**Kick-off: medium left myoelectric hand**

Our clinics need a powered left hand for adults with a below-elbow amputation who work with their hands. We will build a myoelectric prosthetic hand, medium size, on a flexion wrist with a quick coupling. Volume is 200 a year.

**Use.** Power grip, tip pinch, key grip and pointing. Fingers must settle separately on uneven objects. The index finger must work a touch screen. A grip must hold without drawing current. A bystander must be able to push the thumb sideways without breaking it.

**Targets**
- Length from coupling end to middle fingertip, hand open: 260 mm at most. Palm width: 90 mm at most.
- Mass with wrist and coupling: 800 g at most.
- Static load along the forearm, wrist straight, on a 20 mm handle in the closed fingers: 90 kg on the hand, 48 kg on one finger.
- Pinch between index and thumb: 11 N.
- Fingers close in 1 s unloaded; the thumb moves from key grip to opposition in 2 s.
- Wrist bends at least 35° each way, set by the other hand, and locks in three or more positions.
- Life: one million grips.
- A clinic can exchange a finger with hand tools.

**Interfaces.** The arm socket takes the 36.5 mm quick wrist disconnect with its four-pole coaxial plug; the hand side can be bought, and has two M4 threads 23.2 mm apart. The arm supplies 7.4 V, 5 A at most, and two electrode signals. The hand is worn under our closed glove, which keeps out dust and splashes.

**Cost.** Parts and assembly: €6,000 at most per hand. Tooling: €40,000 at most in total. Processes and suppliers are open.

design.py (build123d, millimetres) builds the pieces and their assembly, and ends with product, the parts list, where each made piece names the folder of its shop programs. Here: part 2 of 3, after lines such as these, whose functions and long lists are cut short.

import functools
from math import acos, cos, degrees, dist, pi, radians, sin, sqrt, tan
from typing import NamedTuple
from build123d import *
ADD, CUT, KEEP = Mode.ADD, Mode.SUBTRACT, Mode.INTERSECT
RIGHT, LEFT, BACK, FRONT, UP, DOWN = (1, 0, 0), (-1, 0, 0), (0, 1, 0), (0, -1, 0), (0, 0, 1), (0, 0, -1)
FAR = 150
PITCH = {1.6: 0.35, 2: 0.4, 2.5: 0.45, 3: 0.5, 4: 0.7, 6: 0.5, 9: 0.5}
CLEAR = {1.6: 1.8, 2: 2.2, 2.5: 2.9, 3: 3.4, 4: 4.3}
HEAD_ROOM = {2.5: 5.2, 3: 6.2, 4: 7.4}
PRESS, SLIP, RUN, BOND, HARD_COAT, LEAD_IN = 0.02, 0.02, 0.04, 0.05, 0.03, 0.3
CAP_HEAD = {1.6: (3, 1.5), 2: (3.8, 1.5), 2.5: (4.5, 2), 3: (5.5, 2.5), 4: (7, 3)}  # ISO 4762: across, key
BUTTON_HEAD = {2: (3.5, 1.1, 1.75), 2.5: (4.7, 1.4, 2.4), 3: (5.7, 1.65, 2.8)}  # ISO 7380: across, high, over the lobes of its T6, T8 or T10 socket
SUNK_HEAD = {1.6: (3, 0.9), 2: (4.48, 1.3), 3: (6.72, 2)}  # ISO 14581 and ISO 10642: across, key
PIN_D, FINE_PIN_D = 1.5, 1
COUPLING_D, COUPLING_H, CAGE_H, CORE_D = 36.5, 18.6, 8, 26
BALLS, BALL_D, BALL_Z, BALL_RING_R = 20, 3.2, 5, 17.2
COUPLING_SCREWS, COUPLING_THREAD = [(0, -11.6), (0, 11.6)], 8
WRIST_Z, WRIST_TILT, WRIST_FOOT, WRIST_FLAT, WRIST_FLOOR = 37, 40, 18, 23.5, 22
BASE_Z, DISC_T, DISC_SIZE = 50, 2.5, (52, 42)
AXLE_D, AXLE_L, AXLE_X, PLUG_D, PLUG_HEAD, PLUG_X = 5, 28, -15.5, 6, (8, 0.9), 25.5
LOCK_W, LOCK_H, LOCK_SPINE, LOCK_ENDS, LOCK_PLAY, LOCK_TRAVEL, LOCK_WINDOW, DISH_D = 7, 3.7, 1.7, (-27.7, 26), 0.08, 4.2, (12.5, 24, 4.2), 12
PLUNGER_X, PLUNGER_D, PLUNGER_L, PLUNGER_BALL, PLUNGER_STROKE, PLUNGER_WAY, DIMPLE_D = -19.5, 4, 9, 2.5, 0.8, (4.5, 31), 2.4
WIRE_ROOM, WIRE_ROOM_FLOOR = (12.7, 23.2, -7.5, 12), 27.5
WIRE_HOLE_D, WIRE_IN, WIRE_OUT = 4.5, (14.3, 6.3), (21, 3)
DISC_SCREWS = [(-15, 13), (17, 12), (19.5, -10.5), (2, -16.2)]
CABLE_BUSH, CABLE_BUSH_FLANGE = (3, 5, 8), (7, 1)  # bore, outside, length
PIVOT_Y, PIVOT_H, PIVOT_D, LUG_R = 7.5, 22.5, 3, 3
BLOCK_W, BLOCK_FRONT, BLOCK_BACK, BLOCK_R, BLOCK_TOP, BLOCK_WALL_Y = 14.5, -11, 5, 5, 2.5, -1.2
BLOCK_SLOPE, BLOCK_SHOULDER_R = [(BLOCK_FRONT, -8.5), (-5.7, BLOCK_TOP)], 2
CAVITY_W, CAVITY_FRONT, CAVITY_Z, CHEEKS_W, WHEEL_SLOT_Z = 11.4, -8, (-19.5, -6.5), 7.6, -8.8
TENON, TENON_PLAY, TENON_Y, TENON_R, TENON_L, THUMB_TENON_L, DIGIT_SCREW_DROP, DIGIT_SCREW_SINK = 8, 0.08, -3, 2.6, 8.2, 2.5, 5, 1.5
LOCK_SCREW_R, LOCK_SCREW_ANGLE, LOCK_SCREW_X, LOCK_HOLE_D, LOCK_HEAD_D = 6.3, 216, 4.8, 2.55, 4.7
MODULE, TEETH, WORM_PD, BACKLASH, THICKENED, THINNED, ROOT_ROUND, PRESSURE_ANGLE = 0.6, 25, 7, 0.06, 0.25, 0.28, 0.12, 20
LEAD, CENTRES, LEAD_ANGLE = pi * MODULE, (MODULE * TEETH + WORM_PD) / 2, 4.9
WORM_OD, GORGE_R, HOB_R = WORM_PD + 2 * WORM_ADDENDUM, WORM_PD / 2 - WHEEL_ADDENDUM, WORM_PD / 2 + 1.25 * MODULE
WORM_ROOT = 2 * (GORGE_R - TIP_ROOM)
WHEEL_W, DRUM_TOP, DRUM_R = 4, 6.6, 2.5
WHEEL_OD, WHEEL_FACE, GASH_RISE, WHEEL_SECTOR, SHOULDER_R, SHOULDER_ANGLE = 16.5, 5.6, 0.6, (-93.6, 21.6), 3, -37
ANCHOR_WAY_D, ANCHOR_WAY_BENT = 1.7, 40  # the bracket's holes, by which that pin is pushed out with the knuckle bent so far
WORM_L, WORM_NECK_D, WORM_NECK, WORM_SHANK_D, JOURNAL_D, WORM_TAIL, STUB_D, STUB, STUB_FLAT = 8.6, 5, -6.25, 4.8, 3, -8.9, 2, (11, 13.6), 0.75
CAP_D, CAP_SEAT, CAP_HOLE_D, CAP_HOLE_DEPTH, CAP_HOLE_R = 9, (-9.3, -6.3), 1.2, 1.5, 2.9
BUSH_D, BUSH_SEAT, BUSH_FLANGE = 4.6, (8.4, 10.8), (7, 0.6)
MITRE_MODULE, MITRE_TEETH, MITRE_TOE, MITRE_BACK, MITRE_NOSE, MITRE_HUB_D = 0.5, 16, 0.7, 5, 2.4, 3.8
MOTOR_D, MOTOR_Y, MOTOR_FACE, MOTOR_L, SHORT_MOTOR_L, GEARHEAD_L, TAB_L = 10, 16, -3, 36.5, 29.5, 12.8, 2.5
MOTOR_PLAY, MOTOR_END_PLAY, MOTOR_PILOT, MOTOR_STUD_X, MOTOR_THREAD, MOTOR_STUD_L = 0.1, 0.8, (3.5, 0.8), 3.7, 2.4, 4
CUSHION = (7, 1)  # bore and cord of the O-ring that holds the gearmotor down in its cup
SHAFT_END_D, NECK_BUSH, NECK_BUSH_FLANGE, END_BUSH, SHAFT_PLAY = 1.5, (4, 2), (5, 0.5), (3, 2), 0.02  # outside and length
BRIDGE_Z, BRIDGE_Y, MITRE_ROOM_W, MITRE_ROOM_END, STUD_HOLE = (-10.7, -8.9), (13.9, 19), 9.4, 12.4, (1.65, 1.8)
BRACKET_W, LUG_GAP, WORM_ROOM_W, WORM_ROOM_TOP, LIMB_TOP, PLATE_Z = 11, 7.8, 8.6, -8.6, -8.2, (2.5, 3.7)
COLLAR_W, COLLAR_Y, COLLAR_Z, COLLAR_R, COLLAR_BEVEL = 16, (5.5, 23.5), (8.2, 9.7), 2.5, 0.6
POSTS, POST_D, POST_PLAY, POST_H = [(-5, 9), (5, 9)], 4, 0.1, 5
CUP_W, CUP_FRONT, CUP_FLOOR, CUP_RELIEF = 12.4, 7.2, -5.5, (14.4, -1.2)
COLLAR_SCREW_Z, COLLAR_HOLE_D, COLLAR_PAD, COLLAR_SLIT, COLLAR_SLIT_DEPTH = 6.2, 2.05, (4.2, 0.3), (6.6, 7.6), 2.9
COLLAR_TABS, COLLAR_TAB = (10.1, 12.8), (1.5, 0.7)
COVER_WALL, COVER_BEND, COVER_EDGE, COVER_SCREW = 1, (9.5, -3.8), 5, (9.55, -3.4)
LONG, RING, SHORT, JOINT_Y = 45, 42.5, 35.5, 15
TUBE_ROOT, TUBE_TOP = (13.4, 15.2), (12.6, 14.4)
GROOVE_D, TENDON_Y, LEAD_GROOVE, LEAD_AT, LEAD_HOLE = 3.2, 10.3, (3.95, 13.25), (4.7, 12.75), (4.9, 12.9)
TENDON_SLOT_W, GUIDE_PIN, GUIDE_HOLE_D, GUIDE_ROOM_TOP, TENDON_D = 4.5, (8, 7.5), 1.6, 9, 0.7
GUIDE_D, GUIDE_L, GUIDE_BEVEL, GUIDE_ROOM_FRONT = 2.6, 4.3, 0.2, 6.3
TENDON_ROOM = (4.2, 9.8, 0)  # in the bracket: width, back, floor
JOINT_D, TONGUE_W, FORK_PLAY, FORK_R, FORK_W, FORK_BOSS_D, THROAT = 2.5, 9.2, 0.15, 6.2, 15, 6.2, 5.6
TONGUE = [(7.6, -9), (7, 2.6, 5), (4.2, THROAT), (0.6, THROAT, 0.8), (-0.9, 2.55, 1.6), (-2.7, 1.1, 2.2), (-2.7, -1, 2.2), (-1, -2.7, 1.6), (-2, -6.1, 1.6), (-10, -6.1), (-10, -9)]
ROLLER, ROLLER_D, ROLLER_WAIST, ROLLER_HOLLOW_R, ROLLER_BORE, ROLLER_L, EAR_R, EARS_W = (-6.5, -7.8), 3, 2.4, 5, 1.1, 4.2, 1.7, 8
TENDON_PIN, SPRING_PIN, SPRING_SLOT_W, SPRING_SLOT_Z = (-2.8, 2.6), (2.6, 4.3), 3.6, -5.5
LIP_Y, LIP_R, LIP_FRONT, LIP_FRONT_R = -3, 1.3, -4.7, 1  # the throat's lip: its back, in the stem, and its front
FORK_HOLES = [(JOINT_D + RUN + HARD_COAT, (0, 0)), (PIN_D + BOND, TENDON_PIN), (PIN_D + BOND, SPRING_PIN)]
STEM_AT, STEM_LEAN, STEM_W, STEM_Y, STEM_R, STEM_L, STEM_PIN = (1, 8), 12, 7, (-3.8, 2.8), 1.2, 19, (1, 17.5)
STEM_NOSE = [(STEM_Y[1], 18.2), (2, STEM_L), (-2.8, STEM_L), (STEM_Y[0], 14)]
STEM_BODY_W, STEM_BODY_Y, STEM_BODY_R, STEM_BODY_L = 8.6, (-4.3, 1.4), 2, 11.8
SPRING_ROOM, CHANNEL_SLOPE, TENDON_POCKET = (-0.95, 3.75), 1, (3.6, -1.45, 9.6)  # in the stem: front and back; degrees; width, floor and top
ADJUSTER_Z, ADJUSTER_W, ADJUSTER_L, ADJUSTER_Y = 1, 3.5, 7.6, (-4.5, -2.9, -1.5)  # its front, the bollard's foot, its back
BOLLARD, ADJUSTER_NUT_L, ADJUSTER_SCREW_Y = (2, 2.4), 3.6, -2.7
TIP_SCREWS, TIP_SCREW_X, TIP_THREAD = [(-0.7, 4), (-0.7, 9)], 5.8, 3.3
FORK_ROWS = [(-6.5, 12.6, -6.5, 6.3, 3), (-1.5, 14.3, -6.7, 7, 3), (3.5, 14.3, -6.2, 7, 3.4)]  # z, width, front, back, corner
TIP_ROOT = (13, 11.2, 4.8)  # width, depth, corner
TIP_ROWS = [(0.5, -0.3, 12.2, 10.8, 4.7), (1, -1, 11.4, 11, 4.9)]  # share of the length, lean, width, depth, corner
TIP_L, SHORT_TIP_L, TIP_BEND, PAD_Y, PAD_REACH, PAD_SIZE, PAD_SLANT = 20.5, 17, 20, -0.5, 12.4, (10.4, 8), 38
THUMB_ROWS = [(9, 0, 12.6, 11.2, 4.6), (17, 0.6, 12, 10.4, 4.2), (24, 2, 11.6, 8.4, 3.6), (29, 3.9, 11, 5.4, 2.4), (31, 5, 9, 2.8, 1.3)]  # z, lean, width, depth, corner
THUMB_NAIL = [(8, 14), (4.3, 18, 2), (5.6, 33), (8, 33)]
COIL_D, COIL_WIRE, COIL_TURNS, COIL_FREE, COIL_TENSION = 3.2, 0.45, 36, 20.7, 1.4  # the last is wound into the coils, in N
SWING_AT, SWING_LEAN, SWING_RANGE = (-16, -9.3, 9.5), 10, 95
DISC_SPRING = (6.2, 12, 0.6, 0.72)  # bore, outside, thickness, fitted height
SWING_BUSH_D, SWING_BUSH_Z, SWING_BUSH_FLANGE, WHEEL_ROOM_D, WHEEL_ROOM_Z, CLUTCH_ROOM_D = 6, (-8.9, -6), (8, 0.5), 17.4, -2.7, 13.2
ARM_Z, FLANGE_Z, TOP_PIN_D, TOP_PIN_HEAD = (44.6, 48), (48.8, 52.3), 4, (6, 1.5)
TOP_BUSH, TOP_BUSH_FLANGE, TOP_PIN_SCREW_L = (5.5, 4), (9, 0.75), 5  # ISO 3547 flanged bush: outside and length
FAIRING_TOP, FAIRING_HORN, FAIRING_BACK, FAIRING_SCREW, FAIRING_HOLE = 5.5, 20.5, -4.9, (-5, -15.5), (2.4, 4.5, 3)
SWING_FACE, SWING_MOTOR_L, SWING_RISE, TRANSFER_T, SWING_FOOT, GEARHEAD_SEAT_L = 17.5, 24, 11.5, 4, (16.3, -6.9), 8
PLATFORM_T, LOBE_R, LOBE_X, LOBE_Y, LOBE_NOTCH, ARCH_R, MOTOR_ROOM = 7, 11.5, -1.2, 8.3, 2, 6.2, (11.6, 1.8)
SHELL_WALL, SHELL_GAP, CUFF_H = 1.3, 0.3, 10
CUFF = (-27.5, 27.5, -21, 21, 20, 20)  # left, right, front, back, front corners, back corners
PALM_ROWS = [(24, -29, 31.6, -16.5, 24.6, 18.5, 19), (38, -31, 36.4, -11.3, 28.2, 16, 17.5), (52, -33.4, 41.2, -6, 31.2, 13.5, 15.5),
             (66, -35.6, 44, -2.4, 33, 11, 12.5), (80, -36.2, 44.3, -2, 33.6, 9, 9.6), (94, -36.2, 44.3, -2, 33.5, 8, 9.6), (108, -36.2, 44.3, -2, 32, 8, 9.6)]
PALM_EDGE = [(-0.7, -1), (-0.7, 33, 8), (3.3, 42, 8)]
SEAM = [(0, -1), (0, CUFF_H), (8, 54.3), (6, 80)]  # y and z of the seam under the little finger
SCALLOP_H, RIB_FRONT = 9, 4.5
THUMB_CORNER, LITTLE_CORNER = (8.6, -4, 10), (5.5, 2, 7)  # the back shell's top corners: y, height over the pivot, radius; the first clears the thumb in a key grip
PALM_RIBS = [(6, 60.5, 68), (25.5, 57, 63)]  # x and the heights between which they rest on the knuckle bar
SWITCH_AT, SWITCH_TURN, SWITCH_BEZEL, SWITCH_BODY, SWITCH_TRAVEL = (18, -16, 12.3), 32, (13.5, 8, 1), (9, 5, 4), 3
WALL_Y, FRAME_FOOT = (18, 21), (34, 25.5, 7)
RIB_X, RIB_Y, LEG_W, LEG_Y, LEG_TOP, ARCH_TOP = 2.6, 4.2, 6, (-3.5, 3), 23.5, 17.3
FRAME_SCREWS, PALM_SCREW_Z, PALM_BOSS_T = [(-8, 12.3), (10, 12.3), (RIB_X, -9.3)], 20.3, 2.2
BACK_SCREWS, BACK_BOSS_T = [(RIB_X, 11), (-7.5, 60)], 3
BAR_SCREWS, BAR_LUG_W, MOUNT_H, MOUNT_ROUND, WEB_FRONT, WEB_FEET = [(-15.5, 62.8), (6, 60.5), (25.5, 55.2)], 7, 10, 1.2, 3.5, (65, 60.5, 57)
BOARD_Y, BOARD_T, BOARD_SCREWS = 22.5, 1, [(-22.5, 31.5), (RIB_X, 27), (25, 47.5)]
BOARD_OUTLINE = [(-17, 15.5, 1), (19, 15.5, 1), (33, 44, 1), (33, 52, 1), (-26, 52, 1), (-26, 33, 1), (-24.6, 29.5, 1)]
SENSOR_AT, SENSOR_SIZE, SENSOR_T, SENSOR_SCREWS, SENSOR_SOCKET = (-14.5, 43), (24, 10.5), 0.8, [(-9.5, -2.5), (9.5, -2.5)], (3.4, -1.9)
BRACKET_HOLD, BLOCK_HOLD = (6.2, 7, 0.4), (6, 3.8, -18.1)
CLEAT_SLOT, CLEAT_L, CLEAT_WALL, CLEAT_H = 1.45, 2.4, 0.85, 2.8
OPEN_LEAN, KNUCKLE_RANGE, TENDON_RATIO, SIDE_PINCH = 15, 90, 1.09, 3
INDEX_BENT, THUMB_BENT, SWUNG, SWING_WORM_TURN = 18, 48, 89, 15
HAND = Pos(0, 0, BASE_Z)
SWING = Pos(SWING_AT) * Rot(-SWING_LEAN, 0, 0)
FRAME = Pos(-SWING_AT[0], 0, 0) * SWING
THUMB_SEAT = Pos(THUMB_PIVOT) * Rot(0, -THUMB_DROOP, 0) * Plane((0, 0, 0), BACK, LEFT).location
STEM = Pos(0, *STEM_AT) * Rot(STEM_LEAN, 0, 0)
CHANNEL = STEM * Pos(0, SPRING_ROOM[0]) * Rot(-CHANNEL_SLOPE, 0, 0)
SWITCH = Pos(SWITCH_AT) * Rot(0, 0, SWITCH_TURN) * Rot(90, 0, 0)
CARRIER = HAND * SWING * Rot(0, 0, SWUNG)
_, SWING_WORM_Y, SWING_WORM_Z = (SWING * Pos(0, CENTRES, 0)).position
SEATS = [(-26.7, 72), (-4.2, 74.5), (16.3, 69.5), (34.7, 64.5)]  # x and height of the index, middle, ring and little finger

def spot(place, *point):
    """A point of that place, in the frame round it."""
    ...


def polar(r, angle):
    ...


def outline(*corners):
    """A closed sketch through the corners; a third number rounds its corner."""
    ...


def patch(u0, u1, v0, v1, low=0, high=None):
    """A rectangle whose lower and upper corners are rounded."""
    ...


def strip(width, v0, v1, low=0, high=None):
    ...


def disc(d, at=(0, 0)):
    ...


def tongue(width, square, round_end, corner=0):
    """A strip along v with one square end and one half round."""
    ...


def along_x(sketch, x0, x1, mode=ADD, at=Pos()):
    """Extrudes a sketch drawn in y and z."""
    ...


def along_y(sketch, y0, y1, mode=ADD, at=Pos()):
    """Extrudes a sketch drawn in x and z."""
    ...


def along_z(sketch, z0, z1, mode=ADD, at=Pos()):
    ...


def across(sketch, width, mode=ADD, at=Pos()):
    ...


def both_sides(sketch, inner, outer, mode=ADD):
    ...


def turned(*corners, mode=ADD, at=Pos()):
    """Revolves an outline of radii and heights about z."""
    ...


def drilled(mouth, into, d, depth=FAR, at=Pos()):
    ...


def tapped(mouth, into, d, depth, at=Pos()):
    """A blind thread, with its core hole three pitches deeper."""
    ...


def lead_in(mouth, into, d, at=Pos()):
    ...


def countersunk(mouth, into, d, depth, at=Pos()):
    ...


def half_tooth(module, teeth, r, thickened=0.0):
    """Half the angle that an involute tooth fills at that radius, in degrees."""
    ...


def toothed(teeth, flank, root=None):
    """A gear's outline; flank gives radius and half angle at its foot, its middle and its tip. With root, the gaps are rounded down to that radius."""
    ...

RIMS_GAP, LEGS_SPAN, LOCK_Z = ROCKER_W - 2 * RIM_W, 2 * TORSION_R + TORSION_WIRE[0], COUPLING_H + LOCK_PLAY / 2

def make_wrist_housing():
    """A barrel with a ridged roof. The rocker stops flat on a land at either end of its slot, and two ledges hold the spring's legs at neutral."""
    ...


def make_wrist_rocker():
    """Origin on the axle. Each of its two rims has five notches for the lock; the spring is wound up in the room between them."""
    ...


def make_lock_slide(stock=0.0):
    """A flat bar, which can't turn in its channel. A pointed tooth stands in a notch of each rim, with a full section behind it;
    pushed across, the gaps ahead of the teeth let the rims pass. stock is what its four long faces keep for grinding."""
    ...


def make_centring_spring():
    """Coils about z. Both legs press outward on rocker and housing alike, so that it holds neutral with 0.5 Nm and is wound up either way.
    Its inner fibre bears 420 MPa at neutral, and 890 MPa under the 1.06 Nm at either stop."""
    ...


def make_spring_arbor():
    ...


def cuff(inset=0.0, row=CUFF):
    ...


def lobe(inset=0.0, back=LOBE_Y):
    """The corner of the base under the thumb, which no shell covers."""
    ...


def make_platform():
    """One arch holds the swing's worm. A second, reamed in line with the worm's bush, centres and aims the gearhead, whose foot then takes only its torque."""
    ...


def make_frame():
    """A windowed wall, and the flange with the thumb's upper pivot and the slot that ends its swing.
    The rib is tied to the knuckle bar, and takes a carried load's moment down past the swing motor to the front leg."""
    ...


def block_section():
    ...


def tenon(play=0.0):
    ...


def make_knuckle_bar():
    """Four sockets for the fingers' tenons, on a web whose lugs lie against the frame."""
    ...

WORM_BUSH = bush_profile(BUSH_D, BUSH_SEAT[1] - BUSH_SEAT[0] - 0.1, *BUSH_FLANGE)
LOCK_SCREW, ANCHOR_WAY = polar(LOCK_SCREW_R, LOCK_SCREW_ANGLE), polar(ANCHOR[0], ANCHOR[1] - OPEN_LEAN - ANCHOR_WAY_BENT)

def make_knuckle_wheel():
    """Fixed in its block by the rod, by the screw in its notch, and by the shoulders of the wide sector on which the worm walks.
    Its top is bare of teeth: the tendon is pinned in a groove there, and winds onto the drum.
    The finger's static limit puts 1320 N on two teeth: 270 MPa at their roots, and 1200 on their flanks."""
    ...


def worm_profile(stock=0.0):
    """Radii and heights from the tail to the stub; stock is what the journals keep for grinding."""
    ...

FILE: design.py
def make_worm():
    """One start, right-handed. A grip presses its shank on the bush's flange; with that drag it locks down to a friction of 0.055."""
    half = lambda r: LEAD / 4 + THINNED / 2 + (r - WORM_PD / 2) * tan(radians(PRESSURE_ANGLE))
    root, out = WORM_ROOT / 2, WORM_OD / 2 + 0.2
    with BuildPart() as groove:
        with BuildLine() as turn:
            Helix(LEAD, LEAD, WORM_PD / 2)
        sweep(Plane.XZ * outline((root, -half(root)), (out, -half(out)), (out, half(out)), (root, half(root))), turn.line, is_frenet=True)
    with BuildPart() as worm:
        turned((0, WORM_TAIL), *worm_profile(), (0, STUB[1]), at=Rot(0, 0, 45))
        for k in range(-3, 3):
            add(Pos(0, 0, k * LEAD) * groove.part, mode=CUT)
        along_z(patch(STUB_FLAT, STUB_D, -STUB_D, STUB_D), STUB[0], FAR, CUT)
    return worm.part


def make_worm_bush():
    with BuildPart() as bush:
        turned((JOURNAL_D / 2, WORM_BUSH[0][1]), *WORM_BUSH, (JOURNAL_D / 2, WORM_BUSH[-1][1]))
    return bush.part


def make_worm_cap():
    """A threaded bearing that sets the worm's end play; a pin spanner turns it, and thread-locking glue keeps the setting."""
    with BuildPart() as cap:
        along_z(disc(CAP_D), *CAP_SEAT)
        chamfer(cap.edges().sort_by(Axis.Z)[-1], LEAD_IN)
        drilled((0, 0, 0), DOWN, JOURNAL_D)
        for x in (-CAP_HOLE_R, CAP_HOLE_R):
            drilled((x, 0, CAP_SEAT[0]), UP, CAP_HOLE_D, CAP_HOLE_DEPTH)
    return cap.part


def make_mitre_gear(stock=0.0):
    """Its back sets the mesh and bears the thrust; stock is what that face keeps for grinding."""
    pitch_r, slant, back = MITRE_MODULE * MITRE_TEETH / 2, cos(radians(45)), MITRE_BACK + stock
    heel = lambda rise: (pitch_r + rise * slant, rise * slant - pitch_r)  # on the back cone, that far over the pitch circle
    toe = lambda rise: tuple(MITRE_TOE * v for v in heel(rise))
    root, tip = -1.25 * MITRE_MODULE, MITRE_MODULE
    flank = [(-heel(rise)[0] / heel(rise)[1], half_tooth(MITRE_MODULE, MITRE_TEETH / slant, pitch_r / slant + rise) / slant) for rise in (root, 0, tip)]
    with BuildPart() as gear:
        loft([Pos(0, 0, -z) * toothed(MITRE_TEETH, [(r * z, half) for r, half in flank]) for z in (2, MITRE_BACK + 1)], ruled=True)
        turned((0, toe(root - 0.2)[1]), toe(root - 0.2), toe(2 * tip), heel(2 * tip), (2 * pitch_r - back, -back), (0, -back), mode=KEEP)
        along_z(disc(MITRE_HUB_D), -back, -MITRE_NOSE)
        with BuildSketch():
            Circle(STUB_D / 2 + 0.03)
            add(patch(STUB_FLAT + 0.03, STUB_D, -STUB_D, STUB_D), mode=CUT)
        extrude(amount=-FAR, mode=CUT)
    return gear.part


# ======== Digits

def knuckle_block(tenon_l):
    """Holds the wheel in a slot; the worm swings in the hollow under it. The side walls stop the open digit, the horns the closed one."""
    floor, ceiling = CAVITY_Z
    relief, cleat_y, closed = LUG_R + 0.2, BLOCK_BACK - CLEAT_L, Rot(OPEN_LEAN + KNUCKLE_RANGE, 0, 0)
    shoulder_end = (SHOULDER_R - ceiling * sin(radians(SHOULDER_ANGLE))) / cos(radians(SHOULDER_ANGLE)), ceiling
    horn_foot, horn = (spot(closed, 0, y, LUG_R)[1:] for y in (0, 6))
    with BuildPart() as block:
        along_z(block_section(), -PIVOT_H, BLOCK_TOP)
        across(outline(*BLOCK_SLOPE, (BLOCK_FRONT, BLOCK_TOP)), FAR, CUT)
        along_y(strip(BLOCK_W, -FAR, BLOCK_TOP, 0, BLOCK_SHOULDER_R), -FAR, FAR, KEEP)
        across(outline((BLOCK_WALL_Y, floor, 1.7), (cleat_y, floor, 1.7), (cleat_y, floor + CLEAT_H), (FAR, floor + CLEAT_H), (FAR, horn[1]), horn, horn_foot, (BLOCK_WALL_Y, 0)), FAR, CUT)
        across(disc(2 * relief), FAR, CUT)
        across(disc(2 * LUG_R), CHEEKS_W)
        across(outline((-4.6, BLOCK_TOP), (-4.6, ceiling), shoulder_end, polar(SHOULDER_R, SHOULDER_ANGLE), (0, BLOCK_TOP)), CHEEKS_W)
        along_y(strip(CAVITY_W, floor, ceiling, 5, 2), CAVITY_FRONT, FAR, CUT)
        along_y(disc(CLEAT_SLOT, BLOCK_HOLD[::2]), 0, FAR, CUT)
        along_y(strip(WHEEL_W + 0.1, WHEEL_SLOT_Z, FAR), -FAR, FAR, CUT)
        along_z(tenon(TENON_PLAY), -PIVOT_H - tenon_l, -PIVOT_H)
        chamfer(block.faces().sort_by(Axis.Z)[0].edges(), LEAD_IN)
        across(disc(PIVOT_D - PRESS), FAR, CUT)
        drilled((0, *LOCK_SCREW), LEFT, 2.5)
        drilled((0, *LOCK_SCREW), RIGHT, LOCK_HOLE_D)
        drilled((LOCK_SCREW_X, *LOCK_SCREW), RIGHT, LOCK_HEAD_D)
    return block.part


def make_knuckle_block():
    with BuildPart() as block:
        add(knuckle_block(TENON_L))
        along_y(disc(3, (0, -PIVOT_H - DIGIT_SCREW_DROP)), -FAR, FAR, CUT)
    return block.part


def make_thumb_block():
    with BuildPart() as block:
        add(knuckle_block(THUMB_TENON_L))
        drilled((0, TENON_Y, CAVITY_Z[0] + 1), DOWN, 3)
    return block.part


def collar(inset=0.0):
    return tongue(COLLAR_W - 2 * inset, COLLAR_Y[0] + inset, COLLAR_Y[1] - inset, COLLAR_R - inset)


def collar_tabs(mode, play=0.0):
    """Two tabs on each side of the collar reach into notches of the plate."""
    width, depth = COLLAR_TAB
    for y in COLLAR_TABS:
        both_sides(Pos(y, 0) * strip(width + 2 * play, *PLATE_Z), COLLAR_W - 2 * (depth + play), COLLAR_W, mode)


def make_gear_bracket():
    """Two lugs on the pivot, two limbs for the worm, and a cup for the gearhead. The driving mitre gear runs between a bush in the cup's floor
    and one in the bridge under it, which take its 42 N across and 10 N along the shaft; the gearhead gives torque only, and two studs key it to the floor.
    The cup also backs the plate: a grip presses the collar's heel on it, and pulls on the two posts."""
    worm = lambda y: (0, y, -CENTRES)
    stop_face = lambda z: (BLOCK_WALL_Y / cos(radians(OPEN_LEAN)) + z * tan(radians(OPEN_LEAN)), z)
    (_, cleat_y, cleat_z), (room_w, room_back, room_floor), post_r = BRACKET_HOLD, TENDON_ROOM, (POST_D - POST_PLAY) / 2
    with BuildPart() as bracket:
        along_y(tongue(BRACKET_W, LUG_R, -CENTRES - BRACKET_W / 2), CAP_SEAT[1], BUSH_SEAT[1])
        across(outline((-FAR, LIMB_TOP), (*stop_face(LIMB_TOP), 1.6), stop_face(0), (0, 0), (0, FAR), (-FAR, FAR)), FAR, CUT)
        across(disc(2 * LUG_R), BRACKET_W)
        along_z(tongue(CUP_W, CUP_FRONT, MOTOR_Y + CUP_W / 2), CUP_FLOOR, PLATE_Z[0])
        along_z(tongue(CUP_W, CUP_FRONT, BRIDGE_Y[1]), BRIDGE_Z[0], CUP_FLOOR)
        along_z(strip(MITRE_ROOM_W, BUSH_SEAT[1], BRIDGE_Y[0], 1.5), -FAR, CUP_FLOOR, CUT)
        along_y(strip(MITRE_ROOM_W, BRIDGE_Z[1], CUP_FLOOR, 1.6), MITRE_ROOM_END, FAR, CUT)
        along_x(patch(0, *CUP_RELIEF, PLATE_Z[0], 1.6), BRACKET_W / 2, FAR, CUT)
        along_z(collar(), *PLATE_Z)
        collar_tabs(CUT, POST_PLAY)
        along_z(strip(LUG_GAP, -FAR, BUSH_SEAT[0], 0, 1.8), WORM_ROOM_TOP, FAR, CUT)
        along_z(strip(room_w, 0, room_back, 0, 1.6), room_floor, FAR, CUT)
        along_z(strip(WORM_ROOM_W, CAP_SEAT[1], BUSH_SEAT[0], 1.5), -FAR, WORM_ROOM_TOP, CUT)
        along_y(disc(BRACKET_W, (0, -CENTRES)), *CAP_SEAT)
        for x, y in POSTS:
            turned((0, 0), (post_r, 0), (post_r, POST_H - LEAD_IN), (post_r - LEAD_IN, POST_H), (0, POST_H), at=Pos(x, y, PLATE_Z[1]))
            drilled((x, 0, COLLAR_SCREW_Z), BACK, 2)
        drilled((0, MOTOR_Y, MOTOR_FACE), UP, MOTOR_D + MOTOR_PLAY)
        drilled((0, MOTOR_Y, CUP_FLOOR), UP, NECK_BUSH[0] - PRESS)
        drilled((0, MOTOR_Y, CUP_FLOOR), DOWN, END_BUSH[0] - PRESS)
        lead_in((0, MOTOR_Y, PLATE_Z[1]), DOWN, MOTOR_D)
        for x in (-MOTOR_STUD_X, MOTOR_STUD_X):
            drilled((x, MOTOR_Y, MOTOR_FACE), DOWN, *STUD_HOLE)
        drilled((*LEAD_HOLE, cleat_z - CLEAT_SLOT / 2), UP, GROOVE_D)
        drilled(worm(CAP_SEAT[1] + 1), FRONT, CAP_D)
        drilled(worm(BUSH_SEAT[0]), FRONT, CAP_D - PITCH[CAP_D])
        drilled(worm(0), BACK, BUSH_D, BUSH_SEAT[1])
        for z0, z1 in ((cleat_z - CLEAT_SLOT / 2 - CLEAT_WALL, cleat_z - CLEAT_SLOT / 2), (cleat_z + CLEAT_SLOT / 2, PLATE_Z[0])):
            along_x(patch(cleat_y - CLEAT_L / 2, cleat_y + CLEAT_L / 2, z0, z1), BRACKET_W / 2, BRACKET_W / 2 + CLEAT_SLOT)
        across(disc(PIVOT_D + RUN + HARD_COAT), FAR, CUT)
        across(disc(1.6, COVER_SCREW), FAR, CUT)
        across(disc(ANCHOR_WAY_D, ANCHOR_WAY), FAR, CUT)
    return bracket.part


def make_knuckle_cover():
    """An elbow over the mitre gears, with two ears that hide the pivot and the leads."""
    y, z = COVER_BEND
    inner = COLLAR_W - 2 * COVER_WALL
    with BuildSketch() as wall:
        add(tongue(COLLAR_W, 0, COLLAR_Y[1] - y))
        add(tongue(inner, 0, COLLAR_Y[1] - y - COVER_WALL), mode=CUT)
    with BuildPart() as cover:
        along_z(wall.sketch, 0, PLATE_Z[0] - z, at=Pos(0, y, z))
        revolve(Pos(0, y, z) * wall.sketch, Axis((0, y, z), LEFT), 90)
        along_z(wall.sketch, COVER_EDGE - y, 0, at=Pos(0, y, z) * Rot(-90, 0, 0))
        both_sides(outline((-2.7, -2.8, 2.6), (COVER_EDGE, -2.8), (COVER_EDGE, z), (y, z), (y, PLATE_Z[0]), (-2.7, PLATE_Z[0], 2.6)), inner, COLLAR_W)
        both_sides(disc(4, COVER_SCREW), CUP_W, inner + COVER_WALL)
        for side in (-1, 1):
            countersunk((side * COLLAR_W / 2, *COVER_SCREW), (-side, 0, 0), 1.6, 3)
    return cover.part


def finger_housing(length, motor_l):
    """The first link: a collar, an oval tube round the gearmotor, and the tongue of the middle joint."""
    foot, joint, bore_end = PLATE_Z[1], Pos(0, JOINT_Y, length), MOTOR_FACE + motor_l + MOTOR_END_PLAY
    with BuildPart() as housing:
        for z, (width, depth) in ((COLLAR_Z[0], TUBE_ROOT), (length + THROAT + 1, TUBE_TOP)):
            with BuildSketch(Plane((0, JOINT_Y, z))):
                SlotOverall(depth, width, rotation=90)
        loft()
        with BuildSketch(mode=Mode.PRIVATE) as round_tongue:
            add(patch(-9, 7.3, -7, FAR))
            add(outline(*TONGUE), mode=CUT)
        across(round_tongue.sketch, FAR, CUT, joint)
        both_sides(Pos(JOINT_Y, length) * tongue(2 * FORK_R + 0.6, FAR, -FORK_R - 0.3), TONGUE_W, FAR, CUT)
        across(Pos(ROLLER) * Rot(0, 0, 90) * tongue(2 * EAR_R, -3, EAR_R), EARS_W, at=joint)
        along_z(collar(), foot, COLLAR_Z[0])
        loft([Pos(0, 0, COLLAR_Z[0]) * collar(), Pos(0, 0, COLLAR_Z[1]) * collar(COLLAR_BEVEL)])
        for x, _ in POSTS:
            along_y(Pos(x, 0) * strip(COLLAR_PAD[0], foot, COLLAR_Z[0]), COLLAR_Y[0] - COLLAR_PAD[1], COLLAR_Y[0] + COLLAR_R)
        collar_tabs(ADD)
        across(patch(COLLAR_Y[1] - COLLAR_SLIT_DEPTH, FAR, *COLLAR_SLIT), FAR, CUT)
        drilled((0, MOTOR_Y, bore_end), DOWN, MOTOR_D + MOTOR_PLAY)
        lead_in((0, MOTOR_Y, foot), UP, MOTOR_D)
        drilled((*LEAD_GROOVE, bore_end), DOWN, GROOVE_D)
        drilled((0, TENDON_Y, length + SPRING_SLOT_Z), DOWN, GROOVE_D)
        along_y(strip(TENDON_SLOT_W, length + ROLLER[1] - 3, length - 4, 1.5, 0), 0, TENDON_Y, CUT)
        along_z(strip(TENDON_SLOT_W, GUIDE_ROOM_FRONT, MOTOR_Y, 0.8), foot, GUIDE_ROOM_TOP, CUT)
        along_z(strip(TENDON_SLOT_W, 0, MOTOR_Y), foot, foot + 1.5, CUT)
        along_y(strip(SPRING_SLOT_W, SPRING_SLOT_Z, FAR, 1.6, 0), -FAR, FAR, CUT, joint)
        for x, y in POSTS:
            drilled((x, y, foot), UP, POST_D, POST_H + 0.2)
            lead_in((x, y, foot), UP, POST_D)
            drilled((x, y, COLLAR_SCREW_Z), FRONT, COLLAR_HOLE_D)
        drilled((POSTS[0][0], *GUIDE_PIN), RIGHT, GUIDE_HOLE_D)
        for d, point in ((JOINT_D - PRESS, (0, 0)), (PIN_D, SPRING_PIN), (FINE_PIN_D + BOND, ROLLER)):
            across(disc(d, point), FAR, CUT, joint)
    return housing.part


def make_long_housing():
    return finger_housing(LONG, MOTOR_L)


def make_ring_housing():
    return finger_housing(RING, MOTOR_L)


def make_little_housing():
    return finger_housing(SHORT, SHORT_MOTOR_L)


def make_roller():
    """Holds the tendon in against the finger as the joint bends; its waist keeps both strands in the middle."""
    with BuildPart() as roller:
        along_z(disc(ROLLER_D), -ROLLER_L / 2, ROLLER_L / 2)
        revolve(Plane.XZ.location * (disc(2 * ROLLER_HOLLOW_R, (ROLLER_WAIST / 2 + ROLLER_HOLLOW_R, 0))), Axis.Z, mode=CUT)
        drilled((0, 0, ROLLER_L), DOWN, ROLLER_BORE)
    return roller.part


def make_guide_roller():
    """Turns the tendon from the knuckle into the finger"""
    with BuildPart() as roller:
        along_z(disc(GUIDE_D), -GUIDE_L / 2, GUIDE_L / 2)
        chamfer(roller.edges().filter_by(GeomType.CIRCLE), GUIDE_BEVEL)
        drilled((0, 0, GUIDE_L), DOWN, GUIDE_HOLE_D)
    return roller.part


def oval(width, depth, corner):
    return strip(width, -depth / 2, depth / 2, corner)


def stem():
    with BuildPart() as bar:
        along_z(strip(STEM_W, *STEM_Y, STEM_R), -0.5, STEM_L)
        across(outline((STEM_Y[0], -1), (STEM_Y[1], -1), *STEM_NOSE), FAR, KEEP)
        along_z(strip(STEM_BODY_W, *STEM_BODY_Y, STEM_BODY_R, 0), -0.5, STEM_BODY_L)
    return bar.part


def make_joint_fork():
    """The second link's core. Its throat stops on the tongue when the finger is straight. The tendon wraps the throat's lip, which is round on both sides,
    and runs straight on to the adjuster in the stem's pocket; the wall over that pocket bears the adjuster's screw."""
    pocket_w, pocket_floor, pocket_top = TENDON_POCKET
    in_stem = lambda y, z: spot(STEM, 0, y, z)[1:]
    lip_back = STEM_AT[0] + LIP_Y / cos(radians(STEM_LEAN)) + (STEM_AT[1] - THROAT) * tan(radians(STEM_LEAN))
    with BuildSketch() as eye:
        add(outline(in_stem(-10, -5), in_stem(pocket_floor, -5), in_stem(pocket_floor, 2), in_stem(-10, 2)))
        add(outline((LIP_FRONT, THROAT, LIP_FRONT_R), (lip_back, THROAT, LIP_R), in_stem(LIP_Y, 1), (LIP_FRONT, STEM_AT[1])), mode=CUT)
    with BuildPart() as fork:
        loft([*(Pos(0, 0, z) * strip(*row) for z, *row in FORK_ROWS), STEM * oval(*TIP_ROOT)])
        with BuildSketch(mode=Mode.PRIVATE) as side:
            Circle(FORK_R)
            add(outline(polar(FORK_R, 140), (0, 0), polar(FORK_R, -10), (8.5, 12), (-4, 12), (-4.6, 6.5)))
        across(side.sketch, FAR, KEEP)
        across(disc(FORK_BOSS_D), FORK_W)
        add(STEM * stem())
        across(patch(-FAR, FAR, -FAR, THROAT), TONGUE_W + 2 * FORK_PLAY, CUT)
        across(patch(0, FAR, -5, FAR), SPRING_SLOT_W, CUT, CHANNEL)
        across(eye.sketch, pocket_w, CUT)
        along_y(strip(pocket_w, 0, pocket_top, 0, 1.05), -FAR, pocket_floor, CUT, STEM)
        across(patch(-FAR, FAR, STEM_BODY_L, FAR), SPRING_SLOT_W, CUT, STEM)
        drilled((0, ADJUSTER_SCREW_Y, pocket_top - 1), UP, CLEAR[1.6], at=STEM)
        for d, point in FORK_HOLES:
            across(disc(d, point), FAR, CUT)
        across(disc(FINE_PIN_D, STEM_PIN), FAR, CUT, STEM)
        for point in TIP_SCREWS:
            tapped((STEM_BODY_W / 2, *point), LEFT, 2, TIP_THREAD, STEM)
    return fork.part


def make_tendon_adjuster():
    """A slide with a round bollard for the tendon's upper bight, which the pocket's floor keeps on. Its screw draws it up, in line with the pull,
    until the open finger's tendon is taut; it has room to move either way. Screw and slide bear more than the loop's 1200 N."""
    front, foot, back = ADJUSTER_Y
    with BuildPart() as adjuster:
        along_y(strip(ADJUSTER_W, 0, ADJUSTER_L), front, back)
        along_y(strip(2 * ADJUSTER_W, 0, ADJUSTER_L - ADJUSTER_NUT_L), foot, back, CUT)
        along_y(tongue(BOLLARD[0], 0, BOLLARD[1], 0.6), foot, back)
        tapped((0, ADJUSTER_SCREW_Y, ADJUSTER_L), DOWN, 1.6, ADJUSTER_NUT_L)
    return adjuster.part


def tip_socket(length):
    """The hollow of a fingertip: it fits the fork's stem, has room for spring and adjuster, and runs on to keep the wall even."""
    with BuildPart() as socket:
        add(stem())
        loft([Pos(0, 0, z) * strip(SPRING_SLOT_W, SPRING_ROOM[0], back, 1.6) for back, z in ((SPRING_ROOM[1], 0), (STEM_Y[1] - 0.1, STEM_PIN[1]))])
        along_z(strip(TENDON_POCKET[0] + 0.2, ADJUSTER_Y[0] - 0.1, 0), 0, TENDON_POCKET[2])
        along_z(strip(TENDON_POCKET[0], STEM_BODY_Y[0], 0), 0, STEM_BODY_L + 1.8)
        if length > STEM_L:
            loft([Pos(0, -0.5, STEM_L) * oval(6, 4.2, 1.8), Pos(0, -1, length + 2) * oval(4, 3, 1.2)])
    return socket.part


def tip_holes(length):
    add(tip_socket(length), mode=CUT)
    for point in TIP_SCREWS:
        countersunk((TIP_SCREW_X, *point), LEFT, 2, TIP_SCREW_X)
        drilled((TIP_SCREW_X, *point), RIGHT, SUNK_HEAD[2][0])


def fingertip(length):
    knuckle = Pos(0, TIP_ROWS[-1][1], length) * Rot(TIP_BEND, 0, 0)
    bend = knuckle * Pos(0, PAD_Y)
    pad = Plane(bend * Pos(0, 0, PAD_REACH) * Rot(PAD_SLANT, 0, 0))
    with BuildPart() as tip:
        with BuildSketch(Plane(bend).offset(-1)):
            Ellipse(PAD_SIZE[0] / 2, PAD_SIZE[1] / 2)
        extrude(amount=2 * PAD_REACH)
        split(bisect_by=pad, keep=Keep.BOTTOM)
        fillet(tip.faces().sort_by_distance(pad.origin)[0].edges(), 0.8)
        loft([oval(*TIP_ROOT), *(Pos(0, lean, share * length) * Rot(share ** 2 * TIP_BEND, 0, 0) * oval(*size) for share, lean, *size in TIP_ROWS)])
        loft([knuckle * oval(*TIP_ROWS[-1][2:]), bend * Pos(0, 0, 3) * oval(9, 7, 3.3)])
        tip_holes(length)
    return tip.part


def make_fingertip():
    return fingertip(TIP_L)


def make_little_tip():
    return fingertip(SHORT_TIP_L)


def make_thumb_tip():
    with BuildPart() as tip:
        loft([oval(*TIP_ROOT), *(Pos(0, lean, z) * oval(*size) for z, lean, *size in THUMB_ROWS)])
        across(outline(*THUMB_NAIL), FAR, CUT)
        tip_holes(SHORT_TIP_L)
    return tip.part


# ======== Shells

@functools.cache
def palm_form(inset=0.0):
    """The hand's outer form, or the room that far inside it."""
    with BuildPart() as form:
        loft([Pos(0, 0, z) * cuff(inset, row) for z, *row in ((CUFF_H, *CUFF), *PALM_ROWS)])
        along_z(cuff(inset), 0, CUFF_H)
    return form.part


def make_back_shell():
    edges = [-FAR, *((a[0] + b[0]) / 2 for a, b in zip(SEATS, SEATS[1:])), FAR]
    with BuildPart() as inside:
        for (x0, h0), (x1, h1) in zip(SEATS, SEATS[1:]):
            gap = COLLAR_W / 2 + 0.3
            along_x(patch(RIB_FRONT, FAR, min(h0, h1) + 3.5, min(h0, h1) + PIVOT_H - 4, 1), x0 + gap, x1 - gap)
        for point in BACK_SCREWS:
            along_y(disc(7.6, point), WALL_Y[1], FAR, at=FRAME)
        add(palm_form(SHELL_WALL / 2), mode=KEEP)
    with BuildSketch() as scallops:
        for (x, h), x0, x1 in zip(SEATS, edges, edges[1:]):
            top = h + PIVOT_H + SCALLOP_H
            add(outline((max(x0, x - 12), -1), (min(x1, x + 12), -1), (min(x1, x + 12), top - 2), (x, top + 1, 25), (max(x0, x - 12), top - 2)))
    with BuildPart() as shell:
        add(palm_form())
        add(palm_form(SHELL_WALL), mode=CUT)
        along_y(scallops.sketch, -FAR, FAR, KEEP)
        for (x, h), seam, (y, rise, r), side in ((SEATS[0], [(LOBE_Y + SHELL_GAP, -1)], THUMB_CORNER, -FAR), (SEATS[-1], SEAM, LITTLE_CORNER, FAR)):
            corner = y, h + PIVOT_H + rise
            along_x(outline((-FAR, -1), *seam, (*corner, r), (30, h + PIVOT_H + SCALLOP_H + 1), (30, FAR), (-FAR, FAR)), *sorted((x, side)), CUT)
            along_x(outline((-FAR, -1), *seam, corner, (y, FAR), (-FAR, FAR)), *sorted((0, side)), CUT)
        add(inside.part)
        for x, z in BACK_SCREWS:
            drilled((x, WALL_Y[1], z), BACK, CLEAR[2.5], at=FRAME)
            drilled((x, WALL_Y[1] + BACK_BOSS_T, z), BACK, HEAD_ROOM[2.5], at=FRAME)
    return shell.part

def make_palm_shell():
    (ring_x, ring_h), (little_x, little_h) = SEATS[2:]
    half, drop = BLOCK_W / 2 + SHELL_GAP, MOUNT_H + SHELL_GAP
    (bezel_w, bezel_h, bezel_t), (body_w, body_h, _) = SWITCH_BEZEL, SWITCH_BODY
    with BuildPart() as inside:
        along_y(disc(8.6, (RIB_X, PALM_SCREW_Z)), -FAR, LEG_Y[0], at=FRAME)
        along_z(oval(bezel_w + 2.4, bezel_h + 2, 1), -bezel_t - 1.5, 10, at=SWITCH)
        for x, foot, top in PALM_RIBS:
            along_x(outline((-9, foot - 22), (WEB_FRONT, foot), (WEB_FRONT, top), (-9, top)), x - SHELL_WALL / 2, x + SHELL_WALL / 2)
        add(palm_form(SHELL_WALL / 2), mode=KEEP)
    with BuildPart() as shell:
        add(palm_form())
        add(palm_form(SHELL_WALL), mode=CUT)
        across(outline((-FAR, -1), *((y - SHELL_GAP, z) for y, z in SEAM[:3]), (WEB_FRONT - SHELL_GAP, SEAM[2][1] + 1), (WEB_FRONT - SHELL_GAP, FAR), (-FAR, FAR)), FAR, KEEP)
        add(inside.part)
        along_y(outline(*PALM_EDGE, (PALM_EDGE[-1][0], ring_h), (ring_x - half, ring_h), (ring_x - half, ring_h - drop), (ring_x + half, ring_h - drop), (ring_x + half, little_h),
                        (little_x - half, little_h), (little_x - half, little_h - drop), (FAR, little_h - drop), (FAR, -1)), -FAR, FAR, KEEP)
        drilled((RIB_X, 0, PALM_SCREW_Z), FRONT, CLEAR[3], at=FRAME)
        drilled((RIB_X, LEG_Y[0] - PALM_BOSS_T, PALM_SCREW_Z), FRONT, HEAD_ROOM[3], at=FRAME)
        along_y(patch(-FAR, RIB_X, PALM_SCREW_Z - 2.6, PALM_SCREW_Z + 2.6), -FAR, LEG_Y[0] - PALM_BOSS_T, CUT, FRAME)
        along_z(oval(bezel_w + 0.4, bezel_h + 0.4, 0.5), -bezel_t, 10, CUT, SWITCH)
        along_z(oval(body_w + 0.3, body_h + 0.3, 0), -5, 0, CUT, SWITCH)
    return shell.part


def make_thumb_fairing():
    """Stands round the swing wheel; it rises to a horn beside the palm shell."""
    with BuildPart() as fairing:
        loft([Pos(0, 0, z) * lobe(inset, FAIRING_BACK) for z, inset in ((PLATFORM_T, 0), (CUFF_H, 0), (FAIRING_HORN, 3))], ruled=True)
        along_y(outline((-FAR, FAIRING_TOP), (10, FAIRING_TOP, 4), (14, FAIRING_TOP + 4), (14, FAR), (-FAR, FAR)), -FAR, FAR, CUT, SWING)
        along_z(tongue(WHEEL_ROOM_D, FAR, -WHEEL_ROOM_D / 2), -FAR, FAR, CUT, SWING)
        drilled((*FAIRING_SCREW, PLATFORM_T), UP, 1.75, 7)
    return fairing.part


# ======== Boards

def make_main_board():
    with BuildPart() as board:
        along_z(outline(*((-x, z, r) for x, z, r in BOARD_OUTLINE)), 0, BOARD_T)
        for x, z in BOARD_SCREWS:
            drilled((-x, z, 0), UP, CLEAR[2])
    return board.part


def make_sensor_board():
    with BuildPart() as board:
        along_z(oval(*SENSOR_SIZE, 1), 0, SENSOR_T)
        for point in SENSOR_SCREWS:
            drilled((*point, 0), UP, CLEAR[1.6])
    return board.part


SPRING_ENDS = ((0, *SPRING_PIN), spot(STEM, 0, *STEM_PIN))
COIL_L = dist(*SPRING_ENDS) + (PIN_D + FINE_PIN_D) / 2 + COIL_WIRE


def make_return_spring():
    """Straightens the middle joint. Its length takes in the hooks, which lie round the pins of tongue and stem."""
    with BuildPart() as spring:
        along_z(disc(COIL_D), 0, COIL_L)
        drilled((0, 0, 0), UP, COIL_D - 2 * COIL_WIRE)
    return spring.part


# ======== Bought parts

def make_coupling_cage():
    r = COUPLING_D / 2
    with BuildPart() as cage:
        turned((CORE_D / 2 + 1.6, 0), (r - 1, 0), (r, 1.2), (r, CAGE_H), (CORE_D / 2, CAGE_H), (CORE_D / 2, 2), (CORE_D / 2 + 1.6, 2))
        add(make_coupling_balls(), mode=CUT)
    return cage.part


def make_coupling_balls():
    with BuildPart() as balls:
        turned((BALL_RING_R - 2, BALL_Z - 0.5), (BALL_RING_R - 1, BALL_Z - 0.5), (BALL_RING_R - 1, BALL_Z + 0.5), (BALL_RING_R - 2, BALL_Z + 0.5))
        with Locations((0, 0, BALL_Z)), PolarLocations(BALL_RING_R, BALLS, 9):
            Sphere(BALL_D / 2, rotation=(0, 0, 90))
    return balls.part


def make_coupling_body():
    """Turns in the cage against a detent; the socket for the arm's four-pole coaxial plug is in its middle."""
    r, core = COUPLING_D / 2, (CORE_D - RUN) / 2
    with BuildPart() as body:
        turned((4, 0.5), (core + 1.5, 0.5), (core + 1.5, 1.95), (core, 1.95), (core, CAGE_H + 0.05), (r, CAGE_H + 0.05), (r, 13.4), (r - 1, 13.4), (r - 1, 14.4), (r, 14.4),
               (r, COUPLING_H), (0, COUPLING_H), (0, 14), (2, 14), (2, 9), (3, 9), (3, 5), (4, 5))
        for z, start, sweep_angle in ((11, -75, 345), (10.2, -150, 80)):  # the gap of its spiral retaining ring
            revolve(Rot(0, 0, start) * Plane.XZ.location * patch(r - 1, r + 1, z, z + 0.6), Axis.Z, sweep_angle, mode=CUT)
        for point in COUPLING_SCREWS:
            drilled((*point, COUPLING_H), DOWN, 4, COUPLING_THREAD)
    return body.part


def make_wrist_axle():
    """A dowel with a thread by which it is drawn out."""
    with BuildPart() as axle:
        add(pin(AXLE_D, AXLE_L))
        drilled((0, 0, AXLE_L), DOWN, 3, 6)
    return axle.part


def make_axle_plug():
    (head_d, head_t), r, wall = PLUG_HEAD, PLUG_D / 2, PLUG_X - WIRE_ROOM[1]
    with BuildPart() as plug:
        turned((0, head_t), (head_d / 2, head_t, 0.3), (head_d / 2, 0), (r, 0), (r, -wall), (r + 0.4, -wall), (r - 0.4, -wall - 0.8), (0, -wall - 0.8))
    return plug.part


def make_cable_bush():
    """Grips the wrist's wires; its flange is shut in between rocker and platform."""
    (bore, d, length), (flange_d, flange_t) = CABLE_BUSH, CABLE_BUSH_FLANGE
    with BuildPart() as bush:
        along_z(disc(d), -DISC_T, length - DISC_T)
        along_z(disc(flange_d), 0, flange_t)
        drilled((0, 0, -DISC_T), UP, bore)
    return bush.part


def make_plunger():
    with BuildPart() as plunger:
        along_z(disc(PLUNGER_D), 0, PLUNGER_L)
        drilled((0, 0, 0), UP, PLUNGER_BALL + RUN, PLUNGER_BALL + 0.2)
        key_socket(2, PLUNGER_L, 2)
    return plunger.part


def make_plunger_ball():
    with BuildPart() as ball:
        Sphere(PLUNGER_BALL / 2)
    return ball.part


def gearmotor(length):
    """Origin in its face, which has a pilot and two threads. The terminal tab at its far end lies in the housing's groove."""
    r, (pilot_d, pilot_l) = MOTOR_D / 2, MOTOR_PILOT
    with BuildPart() as motor:
        turned((0, -pilot_l), (pilot_d / 2, -pilot_l), (pilot_d / 2, 0), (r - 0.3, 0), (r, 0.3), (r, GEARHEAD_L - 0.3), (r - 0.3, GEARHEAD_L), (r, GEARHEAD_L + 0.3), (r, length - 0.5), (r - 0.5, length), (0, length))
        along_z(disc(GROOVE_D - 0.1, (LEAD_GROOVE[0], LEAD_GROOVE[1] - MOTOR_Y)), length - TAB_L, length - 0.6)
        drilled((0, 0, 4), DOWN, STUB_D + RUN)
        for x in (-MOTOR_STUD_X, MOTOR_STUD_X):
            drilled((x, 0, 0), UP, 1.6, MOTOR_THREAD)
    return motor.part


def make_digit_motor():
    return gearmotor(MOTOR_L)


def make_little_motor():
    return gearmotor(SHORT_MOTOR_L)


def output_shaft(length, shoulder):
    with BuildPart() as shaft:
        along_z(disc(STUB_D), -4, length)
        along_z(patch(STUB_FLAT, STUB_D, -STUB_D, STUB_D), shoulder, FAR, CUT)
    return shaft.part


def make_digit_shaft():
    """The mitre gear seats on the end of its flat; beyond the gear it is ground down to a journal."""
    nose, back = (CENTRES + MOTOR_FACE - end for end in (MITRE_NOSE, MITRE_BACK))
    with BuildPart() as shaft:
        add(output_shaft(nose, back))
        along_z(disc(SHAFT_END_D - SHAFT_PLAY), nose, MOTOR_FACE - BRIDGE_Z[0])
        chamfer(shaft.edges().sort_by(Axis.Z)[-1], 0.2)
    return shaft.part


def make_neck_bush():
    """Origin over its flange, on which the mitre gear's back runs."""
    (d, length), (flange_d, flange_t) = NECK_BUSH, NECK_BUSH_FLANGE
    with BuildPart() as bush:
        along_z(disc(d), 0, length - flange_t)
        chamfer(bush.edges().sort_by(Axis.Z)[-1], 0.2)
        along_z(disc(flange_d), -flange_t, 0)
        drilled((0, 0, length), DOWN, STUB_D + SHAFT_PLAY)
    return bush.part


def make_motor_cushion():
    bore, cord = CUSHION
    with BuildPart() as cushion:
        Torus((bore + cord) / 2, cord / 2)
    return cushion.part


def make_swing_motor():
    """Gearhead, transfer box and the motor folded back over them; origin in the gearhead's face, x along it."""
    back, foot = GEARHEAD_L + TRANSFER_T, (SWING_FOOT[0] - SWING_AT[0] - SWING_FACE, SWING_FOOT[1] - SWING_WORM_Y)
    deck = PLATFORM_T - SWING_WORM_Z
    with BuildPart() as motor:
        along_x(disc(MOTOR_D), 0, GEARHEAD_L)
        along_x(strip(MOTOR_D + 1, -5.5, SWING_RISE + 5.5, 2), GEARHEAD_L, back)
        along_x(disc(MOTOR_D, (0, SWING_RISE)), GEARHEAD_L - SWING_MOTOR_L, GEARHEAD_L)
        along_z(patch(GEARHEAD_L, back, foot[1] - 2, 0, 1.5, 0), deck, deck + 1.5)
        drilled((*foot, deck), UP, CLEAR[2])
        drilled((4, 0, 0), LEFT, STUB_D + RUN)
    return motor.part


def make_top_bush():
    """Origin under its flange. It takes 2.1 times the force on the thumb's pad, and bears 3000 N at rest."""
    (d, length), (flange_d, flange_t) = TOP_BUSH, TOP_BUSH_FLANGE
    with BuildPart() as bush:
        along_z(disc(d), flange_t - length, 0)
        chamfer(bush.edges().sort_by(Axis.Z)[0], LEAD_IN)
        along_z(disc(flange_d), 0, flange_t)
        drilled((0, 0, flange_t), DOWN, TOP_PIN_D + SLIP)
        lead_in((0, 0, flange_t), DOWN, TOP_PIN_D)
    return bush.part


def make_disc_spring():
    """As fitted; its outer rim stands on z = 0."""
    bore, d, thick, high = DISC_SPRING
    with BuildPart() as spring:
        turned((bore / 2, high - thick), (d / 2, 0), (d / 2, thick), (bore / 2, high))
    return spring.part


def make_switch():
    with BuildPart() as switch:
        along_z(oval(*SWITCH_BEZEL[:2], 0.5), -SWITCH_BEZEL[2], 0)
        along_z(oval(*SWITCH_BODY[:2], 0), -SWITCH_BODY[2], -SWITCH_BEZEL[2])
        along_z(oval(3.6 + SWITCH_TRAVEL, 3.8, 0), -2, 0, CUT)
    return switch.part


def make_switch_knob():
    with BuildPart() as knob:
        along_z(oval(3.6, 3.7, 0), -2, 1.6)
        for x in (-1, 0, 1):
            along_y(disc(0.5, (x, 1.6)), -FAR, FAR, CUT)
    return knob.part


def ring(bore, d, length):
    with BuildPart() as part:
        along_z(disc(d), 0, length)
        if bore:
            drilled((0, 0, 0), UP, bore)
    return part.part


@functools.cache
def pin(d, length):
    with BuildPart() as part:
        along_z(disc(d), 0, length)
        chamfer(part.edges().filter_by(GeomType.CIRCLE), d / 10)
    return part.part


def key_socket(key, top, depth):
    along_z(outline(*(polar(key / 2 / cos(radians(30)), 60 * k) for k in range(6))), top - depth, top, CUT)


def lobed_socket(size, top, depth):
    """The six-lobed socket of ISO 10664."""
    with BuildSketch() as lobes:
        with BuildLine():
            for angle in range(0, 360, 60):
                ThreePointArc(polar(0.46 * size, angle - 10), polar(size / 2, angle), polar(0.46 * size, angle + 10))
                ThreePointArc(polar(0.46 * size, angle + 10), polar(0.36 * size, angle + 30), polar(0.46 * size, angle + 50))
        make_face()
    along_z(lobes.sketch, top - depth, top, CUT)


def shank(d, length):
    return (0, -length), (0.38 * d, -length), (d / 2, 0.12 * d - length)


@functools.cache
def cap_screw(d, length):
    head, key = CAP_HEAD[d]
    with BuildPart() as screw:
        turned(*shank(d, length), (d / 2, 0), (head / 2, 0), (head / 2, d, d / 10), (0, d))
        key_socket(key, d, 0.55 * d)
    return screw.part


@functools.cache
def button_screw(d, length):
    head, high, socket = BUTTON_HEAD[d]
    with BuildPart() as screw:
        turned(*shank(d, length), (d / 2, 0), (head / 2, 0), (head / 2, 0.25), (0.36 * head, high, high), (0, high))
        lobed_socket(socket, high, 0.6 * high)
    return screw.part


@functools.cache
def sunk_screw(d, length):
    head, key = SUNK_HEAD[d]
    with BuildPart() as screw:
        turned(*shank(d, length), (d / 2, (d - head) / 2), (head / 2, 0), (0, 0))
        key_socket(key, 0, 0.44 * d)
    return screw.part


@functools.cache
def set_screw(d, length):
    with BuildPart() as screw:
        turned(*shank(d, length), (d / 2, 0), (0, 0))
        key_socket(d / 2, 0, 0.4 * length)
    return screw.part


def make_tapping_screw():
    with BuildPart() as screw:
        turned((0, -9.5), (0.2, -9.5), (1.1, -7.7), (1.1, 0), (2.1, 0), (2.1, 1.8, 0.8), (0, 1.8))
        key_socket(1.5, 1.8, 1)
    return screw.part


# ======== Places

def put(place, point, head):
    """Stands a screw, pin or bush at that point, its z toward head."""
    return place * Plane(point, z_dir=head).location


class Digit(NamedTuple):
    name: str
    number: int
    block: Location
    length: float
    bent: float
    housing: str
    motor: str
    shaft: str
    tip: str

    @property
    def link(self):
        return self.block * Rot(OPEN_LEAN + self.bent, 0, 0)

    @property
    def joint(self):
        return self.link * Pos(0, JOINT_Y, self.length)

    @property
    def fork(self):
        return self.joint * Rot(0 if self.name == "thumb" else TENDON_RATIO * self.bent, 0, 0)

    @property
    def motor_end(self):
        return MOTOR_FACE + (SHORT_MOTOR_L if self.length == SHORT else MOTOR_L)

    @property
    def worm_axis(self):
        return self.link * Pos(0, 0, -CENTRES) * Rot(-90, 0, 0)

    @property
    def worm_turn(self):
        return 270 + TEETH * (OPEN_LEAN + self.bent - 90)

    @property
    def worm(self):
        return self.worm_axis * Rot(0, 0, self.worm_turn)

    @property
    def pinion(self):
        return self.link * Pos(0, MOTOR_Y, -CENTRES) * Rot(180, 0, 180 / MITRE_TEETH - self.worm_turn)

    @property
    def hooks(self):
        return spot(self.joint, *SPRING_ENDS[0]), spot(self.fork, *SPRING_ENDS[1])

    @property
    def coil(self):
        low, high = map(Vector, self.hooks)
        return Plane((low + high) / 2, (low - high).cross(Vector(RIGHT)), high - low).location * Pos(0, 0, (FINE_PIN_D - PIN_D) / 4 - COIL_L / 2)

    def copy(self, piece):
        return f"{piece}-{self.number}"

    def pair(self, piece):
        return [f"{piece}-{2 * self.number - k}" for k in (1, 0)]


KNUCKLES = [HAND * Pos(x, PIVOT_Y, h + PIVOT_H) for x, h in SEATS]
FINGERS = [Digit("index", 1, KNUCKLES[0], LONG, INDEX_BENT, "Long housing-1", "Digit motor-1", "Digit motor shaft-1", "Index tip-1"),
           Digit("middle", 2, KNUCKLES[1], LONG, 0, "Long housing-2", "Digit motor-2", "Digit motor shaft-2", "Fingertip-1"),
           Digit("ring", 3, KNUCKLES[2], RING, 0, "Ring housing-1", "Digit motor-3", "Digit motor shaft-3", "Fingertip-2"),
           Digit("little", 4, KNUCKLES[3], SHORT, 0, "Little housing-1", "Little motor-1", "Little motor shaft-1", "Little tip-1")]
THUMB = Digit("thumb", 5, CARRIER * THUMB_SEAT, LONG, THUMB_BENT, "Long housing-3", "Digit motor-4", "Digit motor shaft-4", "Thumb tip-1")
DIGITS = [*FINGERS, THUMB]

if __name__ == "__main__":
    index, middle, ring_finger, little = FINGERS
    floor, swing, frame, switch = Pos(), HAND * SWING, HAND * FRAME, HAND * SWITCH
    wrist, sideways = Pos(0, 0, WRIST_Z), Plane.YZ.location
    swing_worm = swing * Plane((0, CENTRES, 0), FRONT, RIGHT).location * Rot(0, 0, -SWING_WORM_TURN)
    swing_wheel = swing * Rot(0, 0, 90 - SWING_WORM_TURN / TEETH)
    swing_motor = HAND * Pos(SWING_AT[0] + SWING_FACE, SWING_WORM_Y, SWING_WORM_Z)
    main_board = frame * Plane((0, BOARD_Y, 0), LEFT, BACK).location
    sensor_board = frame * Pos(SENSOR_AT[0], WALL_Y[0], SENSOR_AT[1]) * Plane.XZ.location
    worm_axes = [*(d.worm_axis for d in DIGITS), swing_worm]
    ball_z, plunger_z = LOCK_Z + LOCK_H + PLUNGER_BALL / sqrt(2) - DIMPLE_D / 2, LOCK_Z + LOCK_H + 0.1

    block, wheel, bracket, cover, fork, tip = make_knuckle_block(), make_knuckle_wheel(), make_gear_bracket(), make_knuckle_cover(), make_joint_fork(), make_fingertip()
    worm, worm_bush, worm_cap, mitre, roller = make_worm(), make_worm_bush(), make_worm_cap(), make_mitre_gear(), make_roller()
    housing, motor, return_spring = make_long_housing(), make_digit_motor(), make_return_spring()
    shaft, neck_bush, end_bush, cushion = make_digit_shaft(), make_neck_bush(), ring(SHAFT_END_D, *END_BUSH), make_motor_cushion()
    adjuster, guide_roller, disc_spring = make_tendon_adjuster(), make_guide_roller(), make_disc_spring()

    assembly = Compound(children=[
        floor * make_coupling_cage(),  # Coupling cage-1
        floor * make_coupling_balls(),  # Coupling balls-1
        floor * make_coupling_body(),  # Coupling body-1
        floor * make_wrist_housing(),  # Wrist housing-1
        *[Pos(*p, WRIST_FLOOR) * cap_screw(4, 10) for p in COUPLING_SCREWS],  # Coupling screw
        Pos(0, 0, LOCK_Z) * make_lock_slide(),  # Lock slide-1
        Pos(PLUNGER_X, 0, plunger_z) * make_plunger(),  # Spring plunger-1
        Pos(PLUNGER_X, 0, ball_z) * make_plunger_ball(),  # Plunger ball-1
        wrist * make_wrist_rocker(),  # Wrist rocker-1
        wrist * sideways * make_centring_spring(),  # Centring spring-1
        wrist * sideways * make_spring_arbor(),  # Spring arbor-1
        put(wrist, (AXLE_X, 0, 0), RIGHT) * make_wrist_axle(),  # Wrist axle-1
        put(wrist, (PLUG_X, 0, 0), RIGHT) * make_axle_plug(),  # Axle plug-1
        HAND * Pos(WIRE_OUT) * make_cable_bush(),  # Cable bush-1
        HAND * make_platform(),  # Platform-1
        *[put(HAND, (*p, -DISC_T), DOWN) * sunk_screw(3, 8) for p in DISC_SCREWS],  # Rocker screw
        frame * make_frame(),  # Frame-1
        *[put(HAND, (*p, 0), DOWN) * sunk_screw(3, 12) for p in FRAME_SCREWS],  # Frame screw
        HAND * make_knuckle_bar(),  # Knuckle bar-1
        *[put(frame, (x, WALL_Y[1], z), BACK) * button_screw(3, 8) for x, z in BAR_SCREWS],  # Bar screw
